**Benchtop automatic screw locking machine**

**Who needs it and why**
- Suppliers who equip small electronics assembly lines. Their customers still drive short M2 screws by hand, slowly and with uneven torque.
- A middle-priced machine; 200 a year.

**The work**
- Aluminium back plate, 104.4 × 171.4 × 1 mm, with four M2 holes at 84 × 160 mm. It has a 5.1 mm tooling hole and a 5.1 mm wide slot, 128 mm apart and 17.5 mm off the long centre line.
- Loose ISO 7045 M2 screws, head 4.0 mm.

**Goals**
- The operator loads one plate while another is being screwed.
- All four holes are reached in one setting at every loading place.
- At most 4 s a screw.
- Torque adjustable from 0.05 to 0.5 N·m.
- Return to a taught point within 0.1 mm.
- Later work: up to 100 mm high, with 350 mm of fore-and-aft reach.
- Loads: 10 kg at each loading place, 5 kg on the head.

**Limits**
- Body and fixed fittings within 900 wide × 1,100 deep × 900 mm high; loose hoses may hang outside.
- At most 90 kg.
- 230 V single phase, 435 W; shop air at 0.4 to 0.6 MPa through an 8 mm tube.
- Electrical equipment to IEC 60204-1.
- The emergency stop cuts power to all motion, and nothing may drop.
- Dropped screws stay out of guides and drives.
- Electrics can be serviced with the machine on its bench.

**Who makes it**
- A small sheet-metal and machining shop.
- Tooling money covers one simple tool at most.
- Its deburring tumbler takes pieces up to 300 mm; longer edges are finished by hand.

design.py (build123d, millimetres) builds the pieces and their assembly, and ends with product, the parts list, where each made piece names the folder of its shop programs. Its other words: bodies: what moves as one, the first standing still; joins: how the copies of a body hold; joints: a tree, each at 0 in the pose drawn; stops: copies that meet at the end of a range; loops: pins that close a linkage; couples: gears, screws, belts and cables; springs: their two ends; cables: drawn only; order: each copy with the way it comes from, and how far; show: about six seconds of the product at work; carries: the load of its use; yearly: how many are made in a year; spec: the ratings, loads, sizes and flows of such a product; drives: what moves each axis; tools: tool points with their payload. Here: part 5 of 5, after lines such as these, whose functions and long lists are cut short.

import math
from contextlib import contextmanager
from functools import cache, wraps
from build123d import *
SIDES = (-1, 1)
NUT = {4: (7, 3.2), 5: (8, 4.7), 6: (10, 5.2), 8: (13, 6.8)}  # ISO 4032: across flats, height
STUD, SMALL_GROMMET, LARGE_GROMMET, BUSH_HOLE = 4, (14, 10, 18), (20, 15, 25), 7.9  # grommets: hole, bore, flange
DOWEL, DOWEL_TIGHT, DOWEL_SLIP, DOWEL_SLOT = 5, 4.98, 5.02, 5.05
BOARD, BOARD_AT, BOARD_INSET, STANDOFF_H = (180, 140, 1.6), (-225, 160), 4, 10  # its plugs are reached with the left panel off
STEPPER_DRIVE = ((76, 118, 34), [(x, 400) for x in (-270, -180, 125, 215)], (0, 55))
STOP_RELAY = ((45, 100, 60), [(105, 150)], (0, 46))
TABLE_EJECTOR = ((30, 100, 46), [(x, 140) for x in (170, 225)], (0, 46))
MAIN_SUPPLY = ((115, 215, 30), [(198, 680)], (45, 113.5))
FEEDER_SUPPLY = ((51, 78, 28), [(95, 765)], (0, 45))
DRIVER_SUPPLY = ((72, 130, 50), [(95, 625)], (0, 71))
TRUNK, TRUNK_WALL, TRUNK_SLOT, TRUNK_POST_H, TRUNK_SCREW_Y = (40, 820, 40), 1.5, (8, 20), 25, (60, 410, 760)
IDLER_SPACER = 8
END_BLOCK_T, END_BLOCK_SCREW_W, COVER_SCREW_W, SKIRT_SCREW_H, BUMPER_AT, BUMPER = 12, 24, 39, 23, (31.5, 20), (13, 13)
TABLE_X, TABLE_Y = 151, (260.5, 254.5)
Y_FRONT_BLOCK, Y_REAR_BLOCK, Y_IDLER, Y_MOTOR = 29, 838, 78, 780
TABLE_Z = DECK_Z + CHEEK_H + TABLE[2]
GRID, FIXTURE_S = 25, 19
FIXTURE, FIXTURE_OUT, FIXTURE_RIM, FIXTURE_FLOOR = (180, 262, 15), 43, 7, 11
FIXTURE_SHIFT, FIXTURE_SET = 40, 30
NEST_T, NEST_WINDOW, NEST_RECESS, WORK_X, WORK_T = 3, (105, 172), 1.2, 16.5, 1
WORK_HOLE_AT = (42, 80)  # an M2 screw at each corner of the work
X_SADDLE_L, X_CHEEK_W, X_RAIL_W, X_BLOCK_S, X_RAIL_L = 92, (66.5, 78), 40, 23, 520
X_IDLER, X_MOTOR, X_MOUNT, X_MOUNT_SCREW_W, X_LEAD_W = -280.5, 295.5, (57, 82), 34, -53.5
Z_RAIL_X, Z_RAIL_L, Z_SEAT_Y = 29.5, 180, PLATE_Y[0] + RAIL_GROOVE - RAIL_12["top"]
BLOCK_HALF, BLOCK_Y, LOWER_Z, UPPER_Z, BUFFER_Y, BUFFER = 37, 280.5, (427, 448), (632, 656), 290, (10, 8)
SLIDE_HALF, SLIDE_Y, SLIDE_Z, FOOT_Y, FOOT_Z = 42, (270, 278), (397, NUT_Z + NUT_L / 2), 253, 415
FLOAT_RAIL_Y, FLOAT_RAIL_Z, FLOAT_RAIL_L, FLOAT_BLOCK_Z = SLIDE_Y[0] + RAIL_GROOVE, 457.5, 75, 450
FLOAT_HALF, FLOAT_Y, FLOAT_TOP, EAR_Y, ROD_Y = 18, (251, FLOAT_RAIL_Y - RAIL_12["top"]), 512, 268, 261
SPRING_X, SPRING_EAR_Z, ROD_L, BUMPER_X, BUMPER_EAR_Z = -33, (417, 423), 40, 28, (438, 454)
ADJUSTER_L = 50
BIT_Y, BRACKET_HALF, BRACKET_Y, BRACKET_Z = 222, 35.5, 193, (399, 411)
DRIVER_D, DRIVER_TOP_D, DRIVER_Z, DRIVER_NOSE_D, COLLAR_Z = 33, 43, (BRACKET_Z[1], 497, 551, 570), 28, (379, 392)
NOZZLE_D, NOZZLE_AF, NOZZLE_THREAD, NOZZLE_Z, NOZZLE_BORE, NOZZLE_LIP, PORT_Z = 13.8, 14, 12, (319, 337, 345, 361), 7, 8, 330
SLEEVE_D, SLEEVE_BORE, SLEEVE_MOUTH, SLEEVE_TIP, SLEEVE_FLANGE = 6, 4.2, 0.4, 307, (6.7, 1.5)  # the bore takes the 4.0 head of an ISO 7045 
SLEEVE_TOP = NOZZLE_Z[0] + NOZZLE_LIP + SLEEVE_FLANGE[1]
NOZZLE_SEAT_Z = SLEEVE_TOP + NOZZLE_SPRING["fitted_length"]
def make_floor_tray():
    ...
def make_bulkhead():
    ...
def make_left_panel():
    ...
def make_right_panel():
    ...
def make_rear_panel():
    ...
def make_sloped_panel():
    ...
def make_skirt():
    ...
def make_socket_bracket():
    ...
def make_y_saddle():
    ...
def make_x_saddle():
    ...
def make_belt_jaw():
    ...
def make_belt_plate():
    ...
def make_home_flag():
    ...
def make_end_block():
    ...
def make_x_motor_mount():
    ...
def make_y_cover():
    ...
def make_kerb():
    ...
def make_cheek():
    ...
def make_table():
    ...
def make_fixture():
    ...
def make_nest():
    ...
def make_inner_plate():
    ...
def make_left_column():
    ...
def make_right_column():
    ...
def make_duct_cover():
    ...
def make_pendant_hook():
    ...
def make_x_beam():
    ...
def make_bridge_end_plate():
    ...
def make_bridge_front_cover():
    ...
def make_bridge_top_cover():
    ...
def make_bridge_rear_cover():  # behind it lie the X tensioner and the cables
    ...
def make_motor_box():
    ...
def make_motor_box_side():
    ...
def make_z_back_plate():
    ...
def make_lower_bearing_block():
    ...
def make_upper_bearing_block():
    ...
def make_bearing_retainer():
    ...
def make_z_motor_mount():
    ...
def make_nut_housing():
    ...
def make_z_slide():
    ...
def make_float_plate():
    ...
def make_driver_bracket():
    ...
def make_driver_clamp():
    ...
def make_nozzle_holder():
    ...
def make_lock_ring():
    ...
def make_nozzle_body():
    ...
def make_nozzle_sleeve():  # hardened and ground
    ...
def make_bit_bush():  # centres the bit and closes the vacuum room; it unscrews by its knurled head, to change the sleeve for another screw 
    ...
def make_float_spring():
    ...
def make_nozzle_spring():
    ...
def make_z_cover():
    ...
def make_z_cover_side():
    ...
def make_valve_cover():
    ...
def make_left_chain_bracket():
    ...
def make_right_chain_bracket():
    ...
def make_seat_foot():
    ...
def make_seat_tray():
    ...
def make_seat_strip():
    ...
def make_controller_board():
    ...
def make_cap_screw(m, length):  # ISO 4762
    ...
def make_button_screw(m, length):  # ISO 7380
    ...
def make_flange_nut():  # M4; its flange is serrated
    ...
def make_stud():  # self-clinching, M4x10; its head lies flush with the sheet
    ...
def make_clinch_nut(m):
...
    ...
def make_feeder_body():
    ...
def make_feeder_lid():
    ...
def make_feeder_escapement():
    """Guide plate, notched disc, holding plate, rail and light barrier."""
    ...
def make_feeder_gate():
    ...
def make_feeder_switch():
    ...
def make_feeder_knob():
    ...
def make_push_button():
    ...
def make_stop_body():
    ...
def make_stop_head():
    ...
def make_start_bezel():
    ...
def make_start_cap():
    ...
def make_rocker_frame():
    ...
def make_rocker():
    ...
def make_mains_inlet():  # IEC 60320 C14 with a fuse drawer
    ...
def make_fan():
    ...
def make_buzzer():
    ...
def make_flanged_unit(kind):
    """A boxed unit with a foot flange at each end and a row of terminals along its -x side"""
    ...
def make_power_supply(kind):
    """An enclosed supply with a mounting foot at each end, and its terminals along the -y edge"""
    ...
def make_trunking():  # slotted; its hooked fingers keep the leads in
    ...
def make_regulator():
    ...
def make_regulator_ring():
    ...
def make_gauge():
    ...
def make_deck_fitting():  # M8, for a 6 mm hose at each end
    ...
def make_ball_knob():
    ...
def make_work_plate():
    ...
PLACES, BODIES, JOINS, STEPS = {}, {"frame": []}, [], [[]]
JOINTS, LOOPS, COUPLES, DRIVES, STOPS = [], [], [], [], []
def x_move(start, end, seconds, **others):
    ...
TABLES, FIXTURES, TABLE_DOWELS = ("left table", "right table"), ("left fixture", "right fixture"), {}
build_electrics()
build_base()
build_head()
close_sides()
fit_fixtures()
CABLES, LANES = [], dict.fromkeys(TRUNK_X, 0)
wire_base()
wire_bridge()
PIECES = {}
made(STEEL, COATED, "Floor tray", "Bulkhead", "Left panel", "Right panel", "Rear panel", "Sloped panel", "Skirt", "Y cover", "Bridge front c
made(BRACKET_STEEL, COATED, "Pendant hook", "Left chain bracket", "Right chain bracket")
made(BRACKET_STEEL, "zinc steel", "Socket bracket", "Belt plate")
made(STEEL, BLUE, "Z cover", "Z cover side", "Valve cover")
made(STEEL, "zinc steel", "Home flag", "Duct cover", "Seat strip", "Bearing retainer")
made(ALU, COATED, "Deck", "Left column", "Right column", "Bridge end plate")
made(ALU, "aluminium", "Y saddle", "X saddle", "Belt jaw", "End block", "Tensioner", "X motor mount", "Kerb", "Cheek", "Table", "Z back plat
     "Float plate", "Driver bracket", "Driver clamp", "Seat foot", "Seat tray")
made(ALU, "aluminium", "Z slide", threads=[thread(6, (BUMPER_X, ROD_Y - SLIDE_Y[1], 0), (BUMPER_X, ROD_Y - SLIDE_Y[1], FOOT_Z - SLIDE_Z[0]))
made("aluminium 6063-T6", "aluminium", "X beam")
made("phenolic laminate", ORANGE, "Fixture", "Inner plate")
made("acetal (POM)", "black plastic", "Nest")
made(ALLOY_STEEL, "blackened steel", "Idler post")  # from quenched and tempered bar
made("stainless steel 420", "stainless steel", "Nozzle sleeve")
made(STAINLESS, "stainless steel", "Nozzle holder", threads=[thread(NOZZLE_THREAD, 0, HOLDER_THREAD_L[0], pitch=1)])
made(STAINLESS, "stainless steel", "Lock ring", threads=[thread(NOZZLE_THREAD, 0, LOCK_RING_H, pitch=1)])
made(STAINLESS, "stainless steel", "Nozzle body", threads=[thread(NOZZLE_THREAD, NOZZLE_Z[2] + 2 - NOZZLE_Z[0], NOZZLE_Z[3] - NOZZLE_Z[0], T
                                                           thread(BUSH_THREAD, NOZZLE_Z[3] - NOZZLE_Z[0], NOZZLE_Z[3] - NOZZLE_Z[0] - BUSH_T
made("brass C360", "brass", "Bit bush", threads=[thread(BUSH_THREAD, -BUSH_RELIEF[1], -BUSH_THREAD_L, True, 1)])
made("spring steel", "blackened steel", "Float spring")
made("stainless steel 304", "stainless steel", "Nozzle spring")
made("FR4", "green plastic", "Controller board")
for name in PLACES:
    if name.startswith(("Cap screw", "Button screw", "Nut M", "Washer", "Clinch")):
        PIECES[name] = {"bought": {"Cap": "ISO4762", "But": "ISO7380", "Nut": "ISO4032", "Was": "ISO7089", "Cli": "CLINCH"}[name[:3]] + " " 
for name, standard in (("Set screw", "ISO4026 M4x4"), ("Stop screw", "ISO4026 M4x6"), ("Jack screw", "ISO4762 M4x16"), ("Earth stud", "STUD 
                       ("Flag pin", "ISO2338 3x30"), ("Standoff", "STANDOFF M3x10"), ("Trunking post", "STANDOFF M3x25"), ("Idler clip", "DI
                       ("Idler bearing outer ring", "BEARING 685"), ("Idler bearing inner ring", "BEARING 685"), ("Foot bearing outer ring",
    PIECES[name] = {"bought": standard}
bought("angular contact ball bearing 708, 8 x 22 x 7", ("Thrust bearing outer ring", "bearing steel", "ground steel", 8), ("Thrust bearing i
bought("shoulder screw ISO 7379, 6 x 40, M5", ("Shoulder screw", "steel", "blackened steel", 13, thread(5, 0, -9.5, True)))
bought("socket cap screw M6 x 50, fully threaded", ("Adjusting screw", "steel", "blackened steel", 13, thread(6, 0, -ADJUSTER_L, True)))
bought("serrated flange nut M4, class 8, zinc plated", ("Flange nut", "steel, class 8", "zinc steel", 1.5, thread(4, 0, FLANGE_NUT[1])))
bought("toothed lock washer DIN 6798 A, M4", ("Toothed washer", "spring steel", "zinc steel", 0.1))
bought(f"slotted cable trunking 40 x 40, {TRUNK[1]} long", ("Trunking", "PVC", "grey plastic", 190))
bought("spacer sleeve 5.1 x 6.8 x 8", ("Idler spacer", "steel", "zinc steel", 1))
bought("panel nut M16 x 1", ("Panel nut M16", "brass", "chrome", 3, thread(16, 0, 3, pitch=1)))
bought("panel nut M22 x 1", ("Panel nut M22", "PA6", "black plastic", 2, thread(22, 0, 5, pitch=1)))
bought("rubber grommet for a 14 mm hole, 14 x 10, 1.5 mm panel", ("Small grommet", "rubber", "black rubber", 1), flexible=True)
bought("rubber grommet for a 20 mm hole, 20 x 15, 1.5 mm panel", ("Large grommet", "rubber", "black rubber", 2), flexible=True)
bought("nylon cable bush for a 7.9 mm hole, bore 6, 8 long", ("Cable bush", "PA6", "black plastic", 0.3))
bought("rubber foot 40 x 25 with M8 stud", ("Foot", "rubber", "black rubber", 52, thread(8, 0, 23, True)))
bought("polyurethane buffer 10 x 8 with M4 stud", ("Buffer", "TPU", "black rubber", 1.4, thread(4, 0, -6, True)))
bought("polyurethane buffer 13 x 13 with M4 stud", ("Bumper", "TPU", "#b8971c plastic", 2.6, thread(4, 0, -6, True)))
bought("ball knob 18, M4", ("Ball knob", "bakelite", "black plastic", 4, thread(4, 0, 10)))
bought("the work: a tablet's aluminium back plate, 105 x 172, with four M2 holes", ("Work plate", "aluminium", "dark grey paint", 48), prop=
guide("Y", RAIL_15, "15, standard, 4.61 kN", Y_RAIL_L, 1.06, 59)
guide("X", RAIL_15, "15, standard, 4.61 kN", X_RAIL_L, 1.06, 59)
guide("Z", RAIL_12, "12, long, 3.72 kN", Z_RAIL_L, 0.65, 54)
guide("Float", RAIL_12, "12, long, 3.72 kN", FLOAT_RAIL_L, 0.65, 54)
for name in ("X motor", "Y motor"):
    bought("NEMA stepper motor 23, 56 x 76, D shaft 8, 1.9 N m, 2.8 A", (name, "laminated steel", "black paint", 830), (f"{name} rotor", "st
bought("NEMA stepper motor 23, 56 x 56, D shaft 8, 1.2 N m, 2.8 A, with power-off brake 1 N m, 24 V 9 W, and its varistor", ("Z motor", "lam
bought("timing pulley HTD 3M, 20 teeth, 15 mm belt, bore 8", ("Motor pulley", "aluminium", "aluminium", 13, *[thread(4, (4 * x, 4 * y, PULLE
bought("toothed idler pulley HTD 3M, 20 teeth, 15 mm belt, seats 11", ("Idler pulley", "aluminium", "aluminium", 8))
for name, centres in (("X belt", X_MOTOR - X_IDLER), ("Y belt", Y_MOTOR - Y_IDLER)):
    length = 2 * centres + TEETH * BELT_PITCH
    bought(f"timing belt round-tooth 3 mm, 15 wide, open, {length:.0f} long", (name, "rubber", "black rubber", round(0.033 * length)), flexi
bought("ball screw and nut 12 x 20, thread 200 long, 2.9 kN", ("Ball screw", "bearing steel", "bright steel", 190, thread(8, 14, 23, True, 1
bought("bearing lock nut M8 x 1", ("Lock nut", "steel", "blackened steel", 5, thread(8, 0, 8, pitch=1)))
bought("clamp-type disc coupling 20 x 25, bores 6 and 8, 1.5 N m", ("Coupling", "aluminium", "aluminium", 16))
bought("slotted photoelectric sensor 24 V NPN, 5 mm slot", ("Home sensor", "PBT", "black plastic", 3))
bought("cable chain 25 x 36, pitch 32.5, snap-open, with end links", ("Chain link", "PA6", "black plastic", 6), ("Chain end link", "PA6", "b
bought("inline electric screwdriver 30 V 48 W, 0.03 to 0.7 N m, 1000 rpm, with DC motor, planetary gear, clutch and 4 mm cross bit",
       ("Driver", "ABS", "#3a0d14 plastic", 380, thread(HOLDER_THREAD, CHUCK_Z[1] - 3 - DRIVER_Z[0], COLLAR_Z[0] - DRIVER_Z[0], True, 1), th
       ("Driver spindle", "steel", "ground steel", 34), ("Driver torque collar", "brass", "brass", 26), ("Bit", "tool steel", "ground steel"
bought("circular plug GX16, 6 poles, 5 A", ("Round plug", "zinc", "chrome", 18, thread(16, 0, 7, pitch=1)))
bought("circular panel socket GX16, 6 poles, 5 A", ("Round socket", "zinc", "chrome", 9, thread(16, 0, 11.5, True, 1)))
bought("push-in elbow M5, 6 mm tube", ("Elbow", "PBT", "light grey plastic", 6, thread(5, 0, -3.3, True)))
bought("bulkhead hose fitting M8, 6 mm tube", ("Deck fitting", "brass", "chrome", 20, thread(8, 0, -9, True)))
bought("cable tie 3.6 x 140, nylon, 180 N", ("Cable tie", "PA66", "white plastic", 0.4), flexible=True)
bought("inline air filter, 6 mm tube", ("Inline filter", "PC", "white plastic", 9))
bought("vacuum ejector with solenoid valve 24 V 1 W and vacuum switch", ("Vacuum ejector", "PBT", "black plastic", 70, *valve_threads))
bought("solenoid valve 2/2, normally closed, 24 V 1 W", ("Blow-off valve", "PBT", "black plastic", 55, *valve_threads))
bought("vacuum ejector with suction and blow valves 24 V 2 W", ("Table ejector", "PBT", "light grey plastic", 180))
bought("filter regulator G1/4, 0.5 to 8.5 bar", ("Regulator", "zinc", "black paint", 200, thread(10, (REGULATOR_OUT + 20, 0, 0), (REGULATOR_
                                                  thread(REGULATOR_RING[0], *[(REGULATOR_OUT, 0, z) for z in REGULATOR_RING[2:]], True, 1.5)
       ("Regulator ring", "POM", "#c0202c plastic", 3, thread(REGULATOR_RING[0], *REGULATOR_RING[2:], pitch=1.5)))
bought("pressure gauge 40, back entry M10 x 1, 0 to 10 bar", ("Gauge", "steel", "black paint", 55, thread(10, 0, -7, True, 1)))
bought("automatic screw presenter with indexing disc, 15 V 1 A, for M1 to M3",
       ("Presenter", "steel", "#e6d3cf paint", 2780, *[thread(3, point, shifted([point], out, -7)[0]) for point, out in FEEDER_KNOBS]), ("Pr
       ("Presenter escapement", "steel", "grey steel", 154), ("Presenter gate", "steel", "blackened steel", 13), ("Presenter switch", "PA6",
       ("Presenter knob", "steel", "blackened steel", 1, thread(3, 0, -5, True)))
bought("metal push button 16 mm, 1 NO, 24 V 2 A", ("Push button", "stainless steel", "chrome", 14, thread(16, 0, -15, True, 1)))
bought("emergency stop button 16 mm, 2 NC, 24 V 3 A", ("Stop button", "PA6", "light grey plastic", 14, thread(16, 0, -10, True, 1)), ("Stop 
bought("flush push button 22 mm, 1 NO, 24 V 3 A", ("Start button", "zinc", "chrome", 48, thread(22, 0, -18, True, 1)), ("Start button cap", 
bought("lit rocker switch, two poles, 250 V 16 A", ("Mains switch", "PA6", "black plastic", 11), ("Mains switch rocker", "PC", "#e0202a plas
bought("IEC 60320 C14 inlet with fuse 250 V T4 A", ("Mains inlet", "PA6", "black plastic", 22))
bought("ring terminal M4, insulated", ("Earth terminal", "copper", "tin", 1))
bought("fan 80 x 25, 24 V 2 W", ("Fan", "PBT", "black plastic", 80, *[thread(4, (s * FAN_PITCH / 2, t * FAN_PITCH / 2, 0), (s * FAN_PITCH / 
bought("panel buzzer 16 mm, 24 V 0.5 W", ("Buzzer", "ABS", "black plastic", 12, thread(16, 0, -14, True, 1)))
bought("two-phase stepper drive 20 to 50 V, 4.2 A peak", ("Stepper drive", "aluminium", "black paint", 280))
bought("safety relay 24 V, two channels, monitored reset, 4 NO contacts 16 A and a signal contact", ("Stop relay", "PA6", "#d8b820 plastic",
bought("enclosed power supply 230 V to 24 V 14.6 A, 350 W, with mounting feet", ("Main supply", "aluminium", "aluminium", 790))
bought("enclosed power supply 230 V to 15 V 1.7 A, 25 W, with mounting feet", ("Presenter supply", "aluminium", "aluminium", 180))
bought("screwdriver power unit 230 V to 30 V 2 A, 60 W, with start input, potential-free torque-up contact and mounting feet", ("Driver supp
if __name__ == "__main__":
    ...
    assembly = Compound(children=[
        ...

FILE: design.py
        *[place * make_idler() for place in PLACES["Idler pulley"]],  # Idler pulley
        *[place * make_outer_ring(6.9, 11, 5) for place in PLACES["Idler bearing outer ring"]],  # Idler bearing outer ring
        *[place * make_ring(5, 6.9, 5) for place in PLACES["Idler bearing inner ring"]],  # Idler bearing inner ring
        *[place * make_ring(5.1, 6.8, IDLER_SPACER) for place in PLACES["Idler spacer"]],  # Idler spacer
        *[place * make_e_clip(4, 9) for place in PLACES["Idler clip"]],  # Idler clip
        *[place * make_stepper(76) for place in PLACES["Y motor"]],  # Y motor
        *[place * make_rotor() for place in PLACES["Y motor rotor"]],  # Y motor rotor
        *[place * make_pulley() for place in PLACES["Motor pulley"]],  # Motor pulley
        *[place * make_set_screw(4) for place in PLACES["Set screw"]],  # Set screw
        *[place * make_cap_screw(5, 12) for place in PLACES["Cap screw M5x12"]],  # Cap screw M5x12
        *[place * make_belt(Y_MOTOR - Y_IDLER) for place in PLACES["Y belt"]],  # Y belt
        *[place * make_end_block() for place in PLACES["End block"]],  # End block
        *[place * make_buffer(*BUMPER) for place in PLACES["Bumper"]],  # Bumper
        *[place * make_cap_screw(4, 30) for place in PLACES["Cap screw M4x30"]],  # Cap screw M4x30
        *[place * make_belt_jaw() for place in PLACES["Belt jaw"]],  # Belt jaw
        *[place * make_belt_plate() for place in PLACES["Belt plate"]],  # Belt plate
        *[place * make_home_flag() for place in PLACES["Home flag"]],  # Home flag
        *[place * make_button_screw(3, 5) for place in PLACES["Button screw M3x5"]],  # Button screw M3x5
        *[place * make_y_saddle() for place in PLACES["Y saddle"]],  # Y saddle
        *[place * make_button_screw(3, 12) for place in PLACES["Button screw M3x12"]],  # Button screw M3x12
        *[place * make_y_cover() for place in PLACES["Y cover"]],  # Y cover
        *[place * make_kerb() for place in PLACES["Kerb"]],  # Kerb
        *[place * make_button_screw(3, 6) for place in PLACES["Button screw M3x6"]],  # Button screw M3x6
        *[place * make_cheek() for place in PLACES["Cheek"]],  # Cheek
        *[place * make_table() for place in PLACES["Table"]],  # Table
        *[place * make_cap_screw(4, 35) for place in PLACES["Cap screw M4x35"]],  # Cap screw M4x35
        *[place * make_dowel(DOWEL, 16) for place in PLACES["Dowel"]],  # Dowel
        *[place * make_dowel(DOWEL, 40) for place in PLACES["Long dowel"]],  # Long dowel
        *[place * make_seat_foot() for place in PLACES["Seat foot"]],  # Seat foot
        *[place * make_seat_tray() for place in PLACES["Seat tray"]],  # Seat tray
        *[place * make_button_screw(4, 12) for place in PLACES["Button screw M4x12"]],  # Button screw M4x12
        *[place * make_feeder_body() for place in PLACES["Presenter"]],  # Presenter
        *[place * make_feeder_lid() for place in PLACES["Presenter lid"]],  # Presenter lid
        *[place * make_feeder_escapement() for place in PLACES["Presenter escapement"]],  # Presenter escapement
        *[place * make_feeder_gate() for place in PLACES["Presenter gate"]],  # Presenter gate
        *[place * make_feeder_switch() for place in PLACES["Presenter switch"]],  # Presenter switch
        *[place * make_feeder_knob() for place in PLACES["Presenter knob"]],  # Presenter knob
        *[place * make_set_screw(6) for place in PLACES["Stop screw"]],  # Stop screw
        *[place * make_seat_strip() for place in PLACES["Seat strip"]],  # Seat strip
        *[place * make_cap_screw(4, 6) for place in PLACES["Cap screw M4x6"]],  # Cap screw M4x6
        *[place * make_left_panel() for place in PLACES["Left panel"]],  # Left panel
        *[place * make_stud() for place in PLACES["Earth stud"]],  # Earth stud
        *[place * make_flange_nut() for place in PLACES["Flange nut"]],  # Flange nut
        *[place * make_nut(4, *NUT[4]) for place in PLACES["Nut M4"]],  # Nut M4
        *[place * make_right_panel() for place in PLACES["Right panel"]],  # Right panel
        *[place * make_clinch_nut(3) for place in PLACES["Clinch nut M3"]],  # Clinch nut M3
        *[place * make_regulator() for place in PLACES["Regulator"]],  # Regulator
        *[place * make_regulator_ring() for place in PLACES["Regulator ring"]],  # Regulator ring
        *[place * make_gauge() for place in PLACES["Gauge"]],  # Gauge
        *[place * make_socket_bracket() for place in PLACES["Socket bracket"]],  # Socket bracket
        *[place * make_round_socket() for place in PLACES["Round socket"]],  # Round socket
        *[place * make_nut(16, 19, 3) for place in PLACES["Panel nut M16"]],  # Panel nut M16
        *[place * make_grommet(*SMALL_GROMMET) for place in PLACES["Small grommet"]],  # Small grommet
        *[place * make_deck_fitting() for place in PLACES["Deck fitting"]],  # Deck fitting
        *[place * make_left_column() for place in PLACES["Left column"]],  # Left column
        *[place * make_right_column() for place in PLACES["Right column"]],  # Right column
        *[place * make_cap_screw(8, 25) for place in PLACES["Cap screw M8x25"]],  # Cap screw M8x25
        *[place * make_duct_cover() for place in PLACES["Duct cover"]],  # Duct cover
        *[place * make_pendant_hook() for place in PLACES["Pendant hook"]],  # Pendant hook
        *[place * make_x_beam() for place in PLACES["X beam"]],  # X beam
        *[place * make_rail_15(X_RAIL_L) for place in PLACES["X rail"]],  # X rail
        *[place * make_block_15() for place in PLACES["X guide block"]],  # X guide block
        *[place * make_x_motor_mount() for place in PLACES["X motor mount"]],  # X motor mount
        *[place * make_cap_screw(5, 30) for place in PLACES["Cap screw M5x30"]],  # Cap screw M5x30
        *[place * make_stepper(76) for place in PLACES["X motor"]],  # X motor
        *[place * make_rotor() for place in PLACES["X motor rotor"]],  # X motor rotor
        *[place * make_belt(X_MOTOR - X_IDLER) for place in PLACES["X belt"]],  # X belt
        *[place * make_x_saddle() for place in PLACES["X saddle"]],  # X saddle
        *[place * make_cap_screw(6, 30) for place in PLACES["Cap screw M6x30"]],  # Cap screw M6x30
        *[place * make_bridge_end_plate() for place in PLACES["Bridge end plate"]],  # Bridge end plate
        *[place * make_cap_screw(4, 40) for place in PLACES["Cap screw M4x40"]],  # Cap screw M4x40
        *[place * make_bridge_front_cover() for place in PLACES["Bridge front cover"]],  # Bridge front cover
        *[place * make_motor_box() for place in PLACES["Motor box"]],  # Motor box
        *[place * make_motor_box_side() for place in PLACES["Motor box side"]],  # Motor box side
        *[place * make_bridge_top_cover() for place in PLACES["Bridge top cover"]],  # Bridge top cover
        *[place * make_grommet(*LARGE_GROMMET) for place in PLACES["Large grommet"]],  # Large grommet
        *[place * make_bridge_rear_cover() for place in PLACES["Bridge rear cover"]],  # Bridge rear cover
        *[place * make_sloped_panel() for place in PLACES["Sloped panel"]],  # Sloped panel
        *[place * make_skirt() for place in PLACES["Skirt"]],  # Skirt
        *[place * make_push_button() for place in PLACES["Push button"]],  # Push button
        *[place * make_stop_body() for place in PLACES["Stop button"]],  # Stop button
        *[place * make_stop_head() for place in PLACES["Stop button head"]],  # Stop button head
        *[place * make_start_bezel() for place in PLACES["Start button"]],  # Start button
        *[place * make_start_cap() for place in PLACES["Start button cap"]],  # Start button cap
        *[place * make_nut(22, 27, 5) for place in PLACES["Panel nut M22"]],  # Panel nut M22
        *[place * make_rocker_frame() for place in PLACES["Mains switch"]],  # Mains switch
        *[place * make_rocker() for place in PLACES["Mains switch rocker"]],  # Mains switch rocker
        *[place * make_floor_tray() for place in PLACES["Floor tray"]],  # Floor tray
        *[place * make_ring(3, 4.2, STANDOFF_H) for place in PLACES["Standoff"]],  # Standoff
        *[place * make_ring(3, 4.2, TRUNK_POST_H) for place in PLACES["Trunking post"]],  # Trunking post
        *[place * make_trunking() for place in PLACES["Trunking"]],  # Trunking
        *[place * make_bulkhead() for place in PLACES["Bulkhead"]],  # Bulkhead
        *[place * make_clinch_nut(4) for place in PLACES["Clinch nut M4"]],  # Clinch nut M4
        *[place * make_foot() for place in PLACES["Foot"]],  # Foot
        *[place * make_nut(8, *NUT[8]) for place in PLACES["Nut M8"]],  # Nut M8
        *[place * make_flanged_unit(STEPPER_DRIVE) for place in PLACES["Stepper drive"]],  # Stepper drive
        *[place * make_flanged_unit(STOP_RELAY) for place in PLACES["Stop relay"]],  # Stop relay
        *[place * make_flanged_unit(TABLE_EJECTOR) for place in PLACES["Table ejector"]],  # Table ejector
        *[place * make_power_supply(MAIN_SUPPLY) for place in PLACES["Main supply"]],  # Main supply
        *[place * make_power_supply(FEEDER_SUPPLY) for place in PLACES["Presenter supply"]],  # Presenter supply
        *[place * make_power_supply(DRIVER_SUPPLY) for place in PLACES["Driver supply"]],  # Driver supply
        *[place * make_controller_board() for place in PLACES["Controller board"]],  # Controller board
        *[place * make_rear_panel() for place in PLACES["Rear panel"]],  # Rear panel
        *[place * make_mains_inlet() for place in PLACES["Mains inlet"]],  # Mains inlet
        *[place * make_fan() for place in PLACES["Fan"]],  # Fan
        *[place * make_buzzer() for place in PLACES["Buzzer"]],  # Buzzer
        *[place * make_z_back_plate() for place in PLACES["Z back plate"]],  # Z back plate
        *[place * make_rail_12(Z_RAIL_L) for place in PLACES["Z rail"]],  # Z rail
        *[place * make_block_12() for place in PLACES["Z guide block"]],  # Z guide block
        *[place * make_cap_screw(3, 10) for place in PLACES["Cap screw M3x10"]],  # Cap screw M3x10
        *[place * make_ball_screw() for place in PLACES["Ball screw"]],  # Ball screw
        *[place * make_ball_nut() for place in PLACES["Ball nut"]],  # Ball nut
        *[place * make_nut_housing() for place in PLACES["Nut housing"]],  # Nut housing
        *[place * make_cap_screw(4, 20) for place in PLACES["Cap screw M4x20"]],  # Cap screw M4x20
        *[place * make_outer_ring(10.2, 19, 6) for place in PLACES["Foot bearing outer ring"]],  # Foot bearing outer ring
        *[place * make_ring(6, 10.2, 6) for place in PLACES["Foot bearing inner ring"]],  # Foot bearing inner ring
        *[place * make_e_clip(5, 11) for place in PLACES["Screw clip"]],  # Screw clip
        *[place * make_lower_bearing_block() for place in PLACES["Lower bearing block"]],  # Lower bearing block
        *[place * make_buffer(*BUFFER) for place in PLACES["Buffer"]],  # Buffer
        *[place * make_upper_bearing_block() for place in PLACES["Upper bearing block"]],  # Upper bearing block
        *[place * make_outer_ring(12.5, 22, 7) for place in PLACES["Thrust bearing outer ring"]],  # Thrust bearing outer ring
        *[place * make_ring(8, 12.5, 7) for place in PLACES["Thrust bearing inner ring"]],  # Thrust bearing inner ring
        *[place * make_bearing_retainer() for place in PLACES["Bearing retainer"]],  # Bearing retainer
        *[place * make_lock_nut() for place in PLACES["Lock nut"]],  # Lock nut
        *[place * make_coupling() for place in PLACES["Coupling"]],  # Coupling
        *[place * make_cap_screw(3, 25) for place in PLACES["Cap screw M3x25"]],  # Cap screw M3x25
        *[place * make_z_motor_mount() for place in PLACES["Z motor mount"]],  # Z motor mount
        *[place * make_cap_screw(5, 20) for place in PLACES["Cap screw M5x20"]],  # Cap screw M5x20
        *[place * make_stepper(56, 29) for place in PLACES["Z motor"]],  # Z motor
        *[place * make_rotor() for place in PLACES["Z motor rotor"]],  # Z motor rotor
        *[place * make_z_slide() for place in PLACES["Z slide"]],  # Z slide
        *[place * make_dowel(3, 30) for place in PLACES["Flag pin"]],  # Flag pin
        *[place * make_rail_12(FLOAT_RAIL_L) for place in PLACES["Float rail"]],  # Float rail
        *[place * make_block_12() for place in PLACES["Float guide block"]],  # Float guide block
        *[place * make_float_plate() for place in PLACES["Float plate"]],  # Float plate
        *[place * make_driver_bracket() for place in PLACES["Driver bracket"]],  # Driver bracket
        *[place * make_cap_screw(5, 16) for place in PLACES["Cap screw M5x16"]],  # Cap screw M5x16
        *[place * make_cap_screw(3, 6) for place in PLACES["Cap screw M3x6"]],  # Cap screw M3x6
        *[place * make_float_spring() for place in PLACES["Float spring"]],  # Float spring
        *[place * make_shoulder_screw() for place in PLACES["Shoulder screw"]],  # Shoulder screw
        *[place * make_cap_screw(6, ADJUSTER_L) for place in PLACES["Adjusting screw"]],  # Adjusting screw
        *[place * make_nut(6, *NUT[6]) for place in PLACES["Nut M6"]],  # Nut M6
        *[place * make_cap_screw(4, 12) for place in PLACES["Cap screw M4x12"]],  # Cap screw M4x12
        *[place * make_cap_screw(5, 40) for place in PLACES["Cap screw M5x40"]],  # Cap screw M5x40
        *[place * make_driver_clamp() for place in PLACES["Driver clamp"]],  # Driver clamp
        *[place * make_driver_body() for place in PLACES["Driver"]],  # Driver
        *[place * make_driver_spindle() for place in PLACES["Driver spindle"]],  # Driver spindle
        *[place * make_ring(22, DRIVER_NOSE_D, COLLAR_Z[1] - COLLAR_Z[0]) for place in PLACES["Driver torque collar"]],  # Driver torque collar
        *[place * make_bit() for place in PLACES["Bit"]],  # Bit
        *[place * make_nozzle_holder() for place in PLACES["Nozzle holder"]],  # Nozzle holder
        *[place * make_nozzle_body() for place in PLACES["Nozzle body"]],  # Nozzle body
        *[place * make_nozzle_sleeve() for place in PLACES["Nozzle sleeve"]],  # Nozzle sleeve

        *[place * make_nozzle_spring() for place in PLACES["Nozzle spring"]],  # Nozzle spring
        *[place * make_bit_bush() for place in PLACES["Bit bush"]],  # Bit bush
        *[place * make_lock_ring() for place in PLACES["Lock ring"]],  # Lock ring
        *[place * make_elbow() for place in PLACES["Elbow"]],  # Elbow
        *[place * make_chain_link(True) for place in PLACES["Chain end link"]],  # Chain end link
        *[place * make_chain_link() for place in PLACES["Chain link"]],  # Chain link
        *[place * make_left_chain_bracket() for place in PLACES["Left chain bracket"]],  # Left chain bracket
        *[place * make_right_chain_bracket() for place in PLACES["Right chain bracket"]],  # Right chain bracket
        *[place * make_z_cover() for place in PLACES["Z cover"]],  # Z cover
        *[place * make_z_cover_side() for place in PLACES["Z cover side"]],  # Z cover side
        *[place * make_valve_cover() for place in PLACES["Valve cover"]],  # Valve cover
        *[place * make_head_valve() for place in PLACES["Vacuum ejector"]],  # Vacuum ejector
        *[place * make_head_valve() for place in PLACES["Blow-off valve"]],  # Blow-off valve
        *[place * make_round_plug() for place in PLACES["Round plug"]],  # Round plug
        *[place * make_inline_filter() for place in PLACES["Inline filter"]],  # Inline filter
        *[place * make_cable_tie() for place in PLACES["Cable tie"]],  # Cable tie
        *[place * make_fixture() for place in PLACES["Fixture"]],  # Fixture
        *[place * make_nest() for place in PLACES["Nest"]],  # Nest
        *[place * make_work_plate() for place in PLACES["Work plate"]],  # Work plate
        *[place * make_inner_plate() for place in PLACES["Inner plate"]],  # Inner plate
        *[place * make_ball_knob() for place in PLACES["Ball knob"]],  # Ball knob
    ])

PICK, WORK, CLEAR_Z = -16.5, -54.8, 30  # Z at the presenter's disc, on the work, and for travelling
HOLE_X = TABLE_X + FIXTURE_OUT - FIXTURE_SET - WORK_X + WORK_HOLE_AT[0]  # the work's outer holes, the farthest that the bit must reach
HOLE_Y = [BIT_Y + WORK_HOLE_AT[1] - FIXTURE_S - y for y in TABLE_Y]  # Y1 and Y2 with the work's front holes under the bit
product = {
    "name": "Benchtop automatic screw locking machine",
    "yearly": 200,
    "pieces": PIECES,
    "bodies": BODIES,
    "joins": JOINS,
    "joints": JOINTS,
    "loops": LOOPS,
    "couples": COUPLES,
    "drives": DRIVES,
    "tools": [{"on": "Bit-1", "at": [0, BIT_Y, SLEEVE_TIP], "payload_kg": 5}] + [{"on": f"Fixture-{k + 1}", "at": [s * TABLE_X, y, TABLE_Z + FIXTURE_FLOOR], "payload_kg": 10} for k, (s, y) in enumerate(zip(SIDES, TABLE_Y))],
    "stops": STOPS,
    "springs": [{"copy": "Float spring-1", "from": ["slide", [SPRING_X, ROD_Y, FOOT_Z + ROD_L]], "to": ["driver", [SPRING_X, ROD_Y, SPRING_EAR_Z[1]]]},
                {"copy": "Nozzle spring-1", "from": ["driver", [0, BIT_Y, NOZZLE_SEAT_Z]], "to": ["sleeve", [0, BIT_Y, SLEEVE_TOP]]}],
    # 230 V, fuse T4 A: inlet, both poles of the rocker, then the three supplies, in a trunking of its own. Earth goes to its own stud on the tray.
    # From further studs, one lead to each, it runs on to the supplies, the deck, the console and each of the three panels.
    # 24 V 14.6 A (main supply): board, fan, and through the stop relay the four drives (2.8 A a phase, 4.2 A peak) for the X, Y1, Y2 and Z motors.
    # The stop button's two closed contacts hold that relay, and only the reset button closes it again. Its four contacts break the drives' 24 V, the brake's 24 V (0.38 A),
    # the driver's 30 V and the presenter's 15 V; its signal contact reports to the board.
    # Board (24 V in, 5 V from its own regulator): step, direction and enable to each drive; filtered 24 V optocoupler inputs for four home sensors, the float sensor, ten buttons,
    # the vacuum switch, and the potential-free contacts for stop, torque-up and screw-ready; 0.5 A outputs for the Z brake, head ejector, blow-off, four table valves, driver start and buzzer; RS-232 to the rear sockets.
    # 30 V 2 A (driver supply): relay, side socket, outside cable, driver. 15 V 1.7 A: relay, presenter. Air, 4 to 6 bar: regulator, filter, head ejector and blow-off valve, nozzle; table ejectors, deck fittings.
    "cables": CABLES,
    "order": STEPS[0],
    "show": [{"move": dict.fromkeys(FIXTURES, FIXTURE_SET), "seconds": 0.5},
             {"move": {"Z": PICK}, "seconds": 0.3}, {"move": {"Z": CLEAR_Z}, "seconds": 0.3}, *x_move(0, -HOLE_X, 0.7, Y1=(0, HOLE_Y[0]), Y2=(0, -130)),
             {"move": {"Z": WORK, "spindle": 1440}, "seconds": 0.7}, {"move": {"Z": CLEAR_Z}, "seconds": 0.4}, *x_move(-HOLE_X, 0, 0.7, Y1=(HOLE_Y[0], -130), Y2=(-130, 0)),
             {"move": {"Z": PICK}, "seconds": 0.3}, {"move": {"Z": CLEAR_Z}, "seconds": 0.3}, *x_move(0, HOLE_X, 0.7, Y1=(-130, 200), Y2=(0, HOLE_Y[1])),
             {"move": {"Z": WORK, "spindle": 2880}, "seconds": 0.7}, {"move": {"Z": CLEAR_Z}, "seconds": 0.4}, {"move": {"Y1": 0, "Y2": 220}, "seconds": 0.7}],
    "carries": [{"on": ["Fixture-1"], "newtons": 100}, {"on": ["Fixture-2"], "newtons": 100}],
    "spec": {"grams": 81300,
             "volts": 230, "watts": 435,
             "flows": [{"of": "air", "bar": 0.8, "in": [0, BIT_Y + SLEEVE_BORE / 2 - 0.3, SLEEVE_TIP + 0.5], "out": [-NOZZLE_D / 2 - 23, BIT_Y, PORT_Z + 15]}]},
}
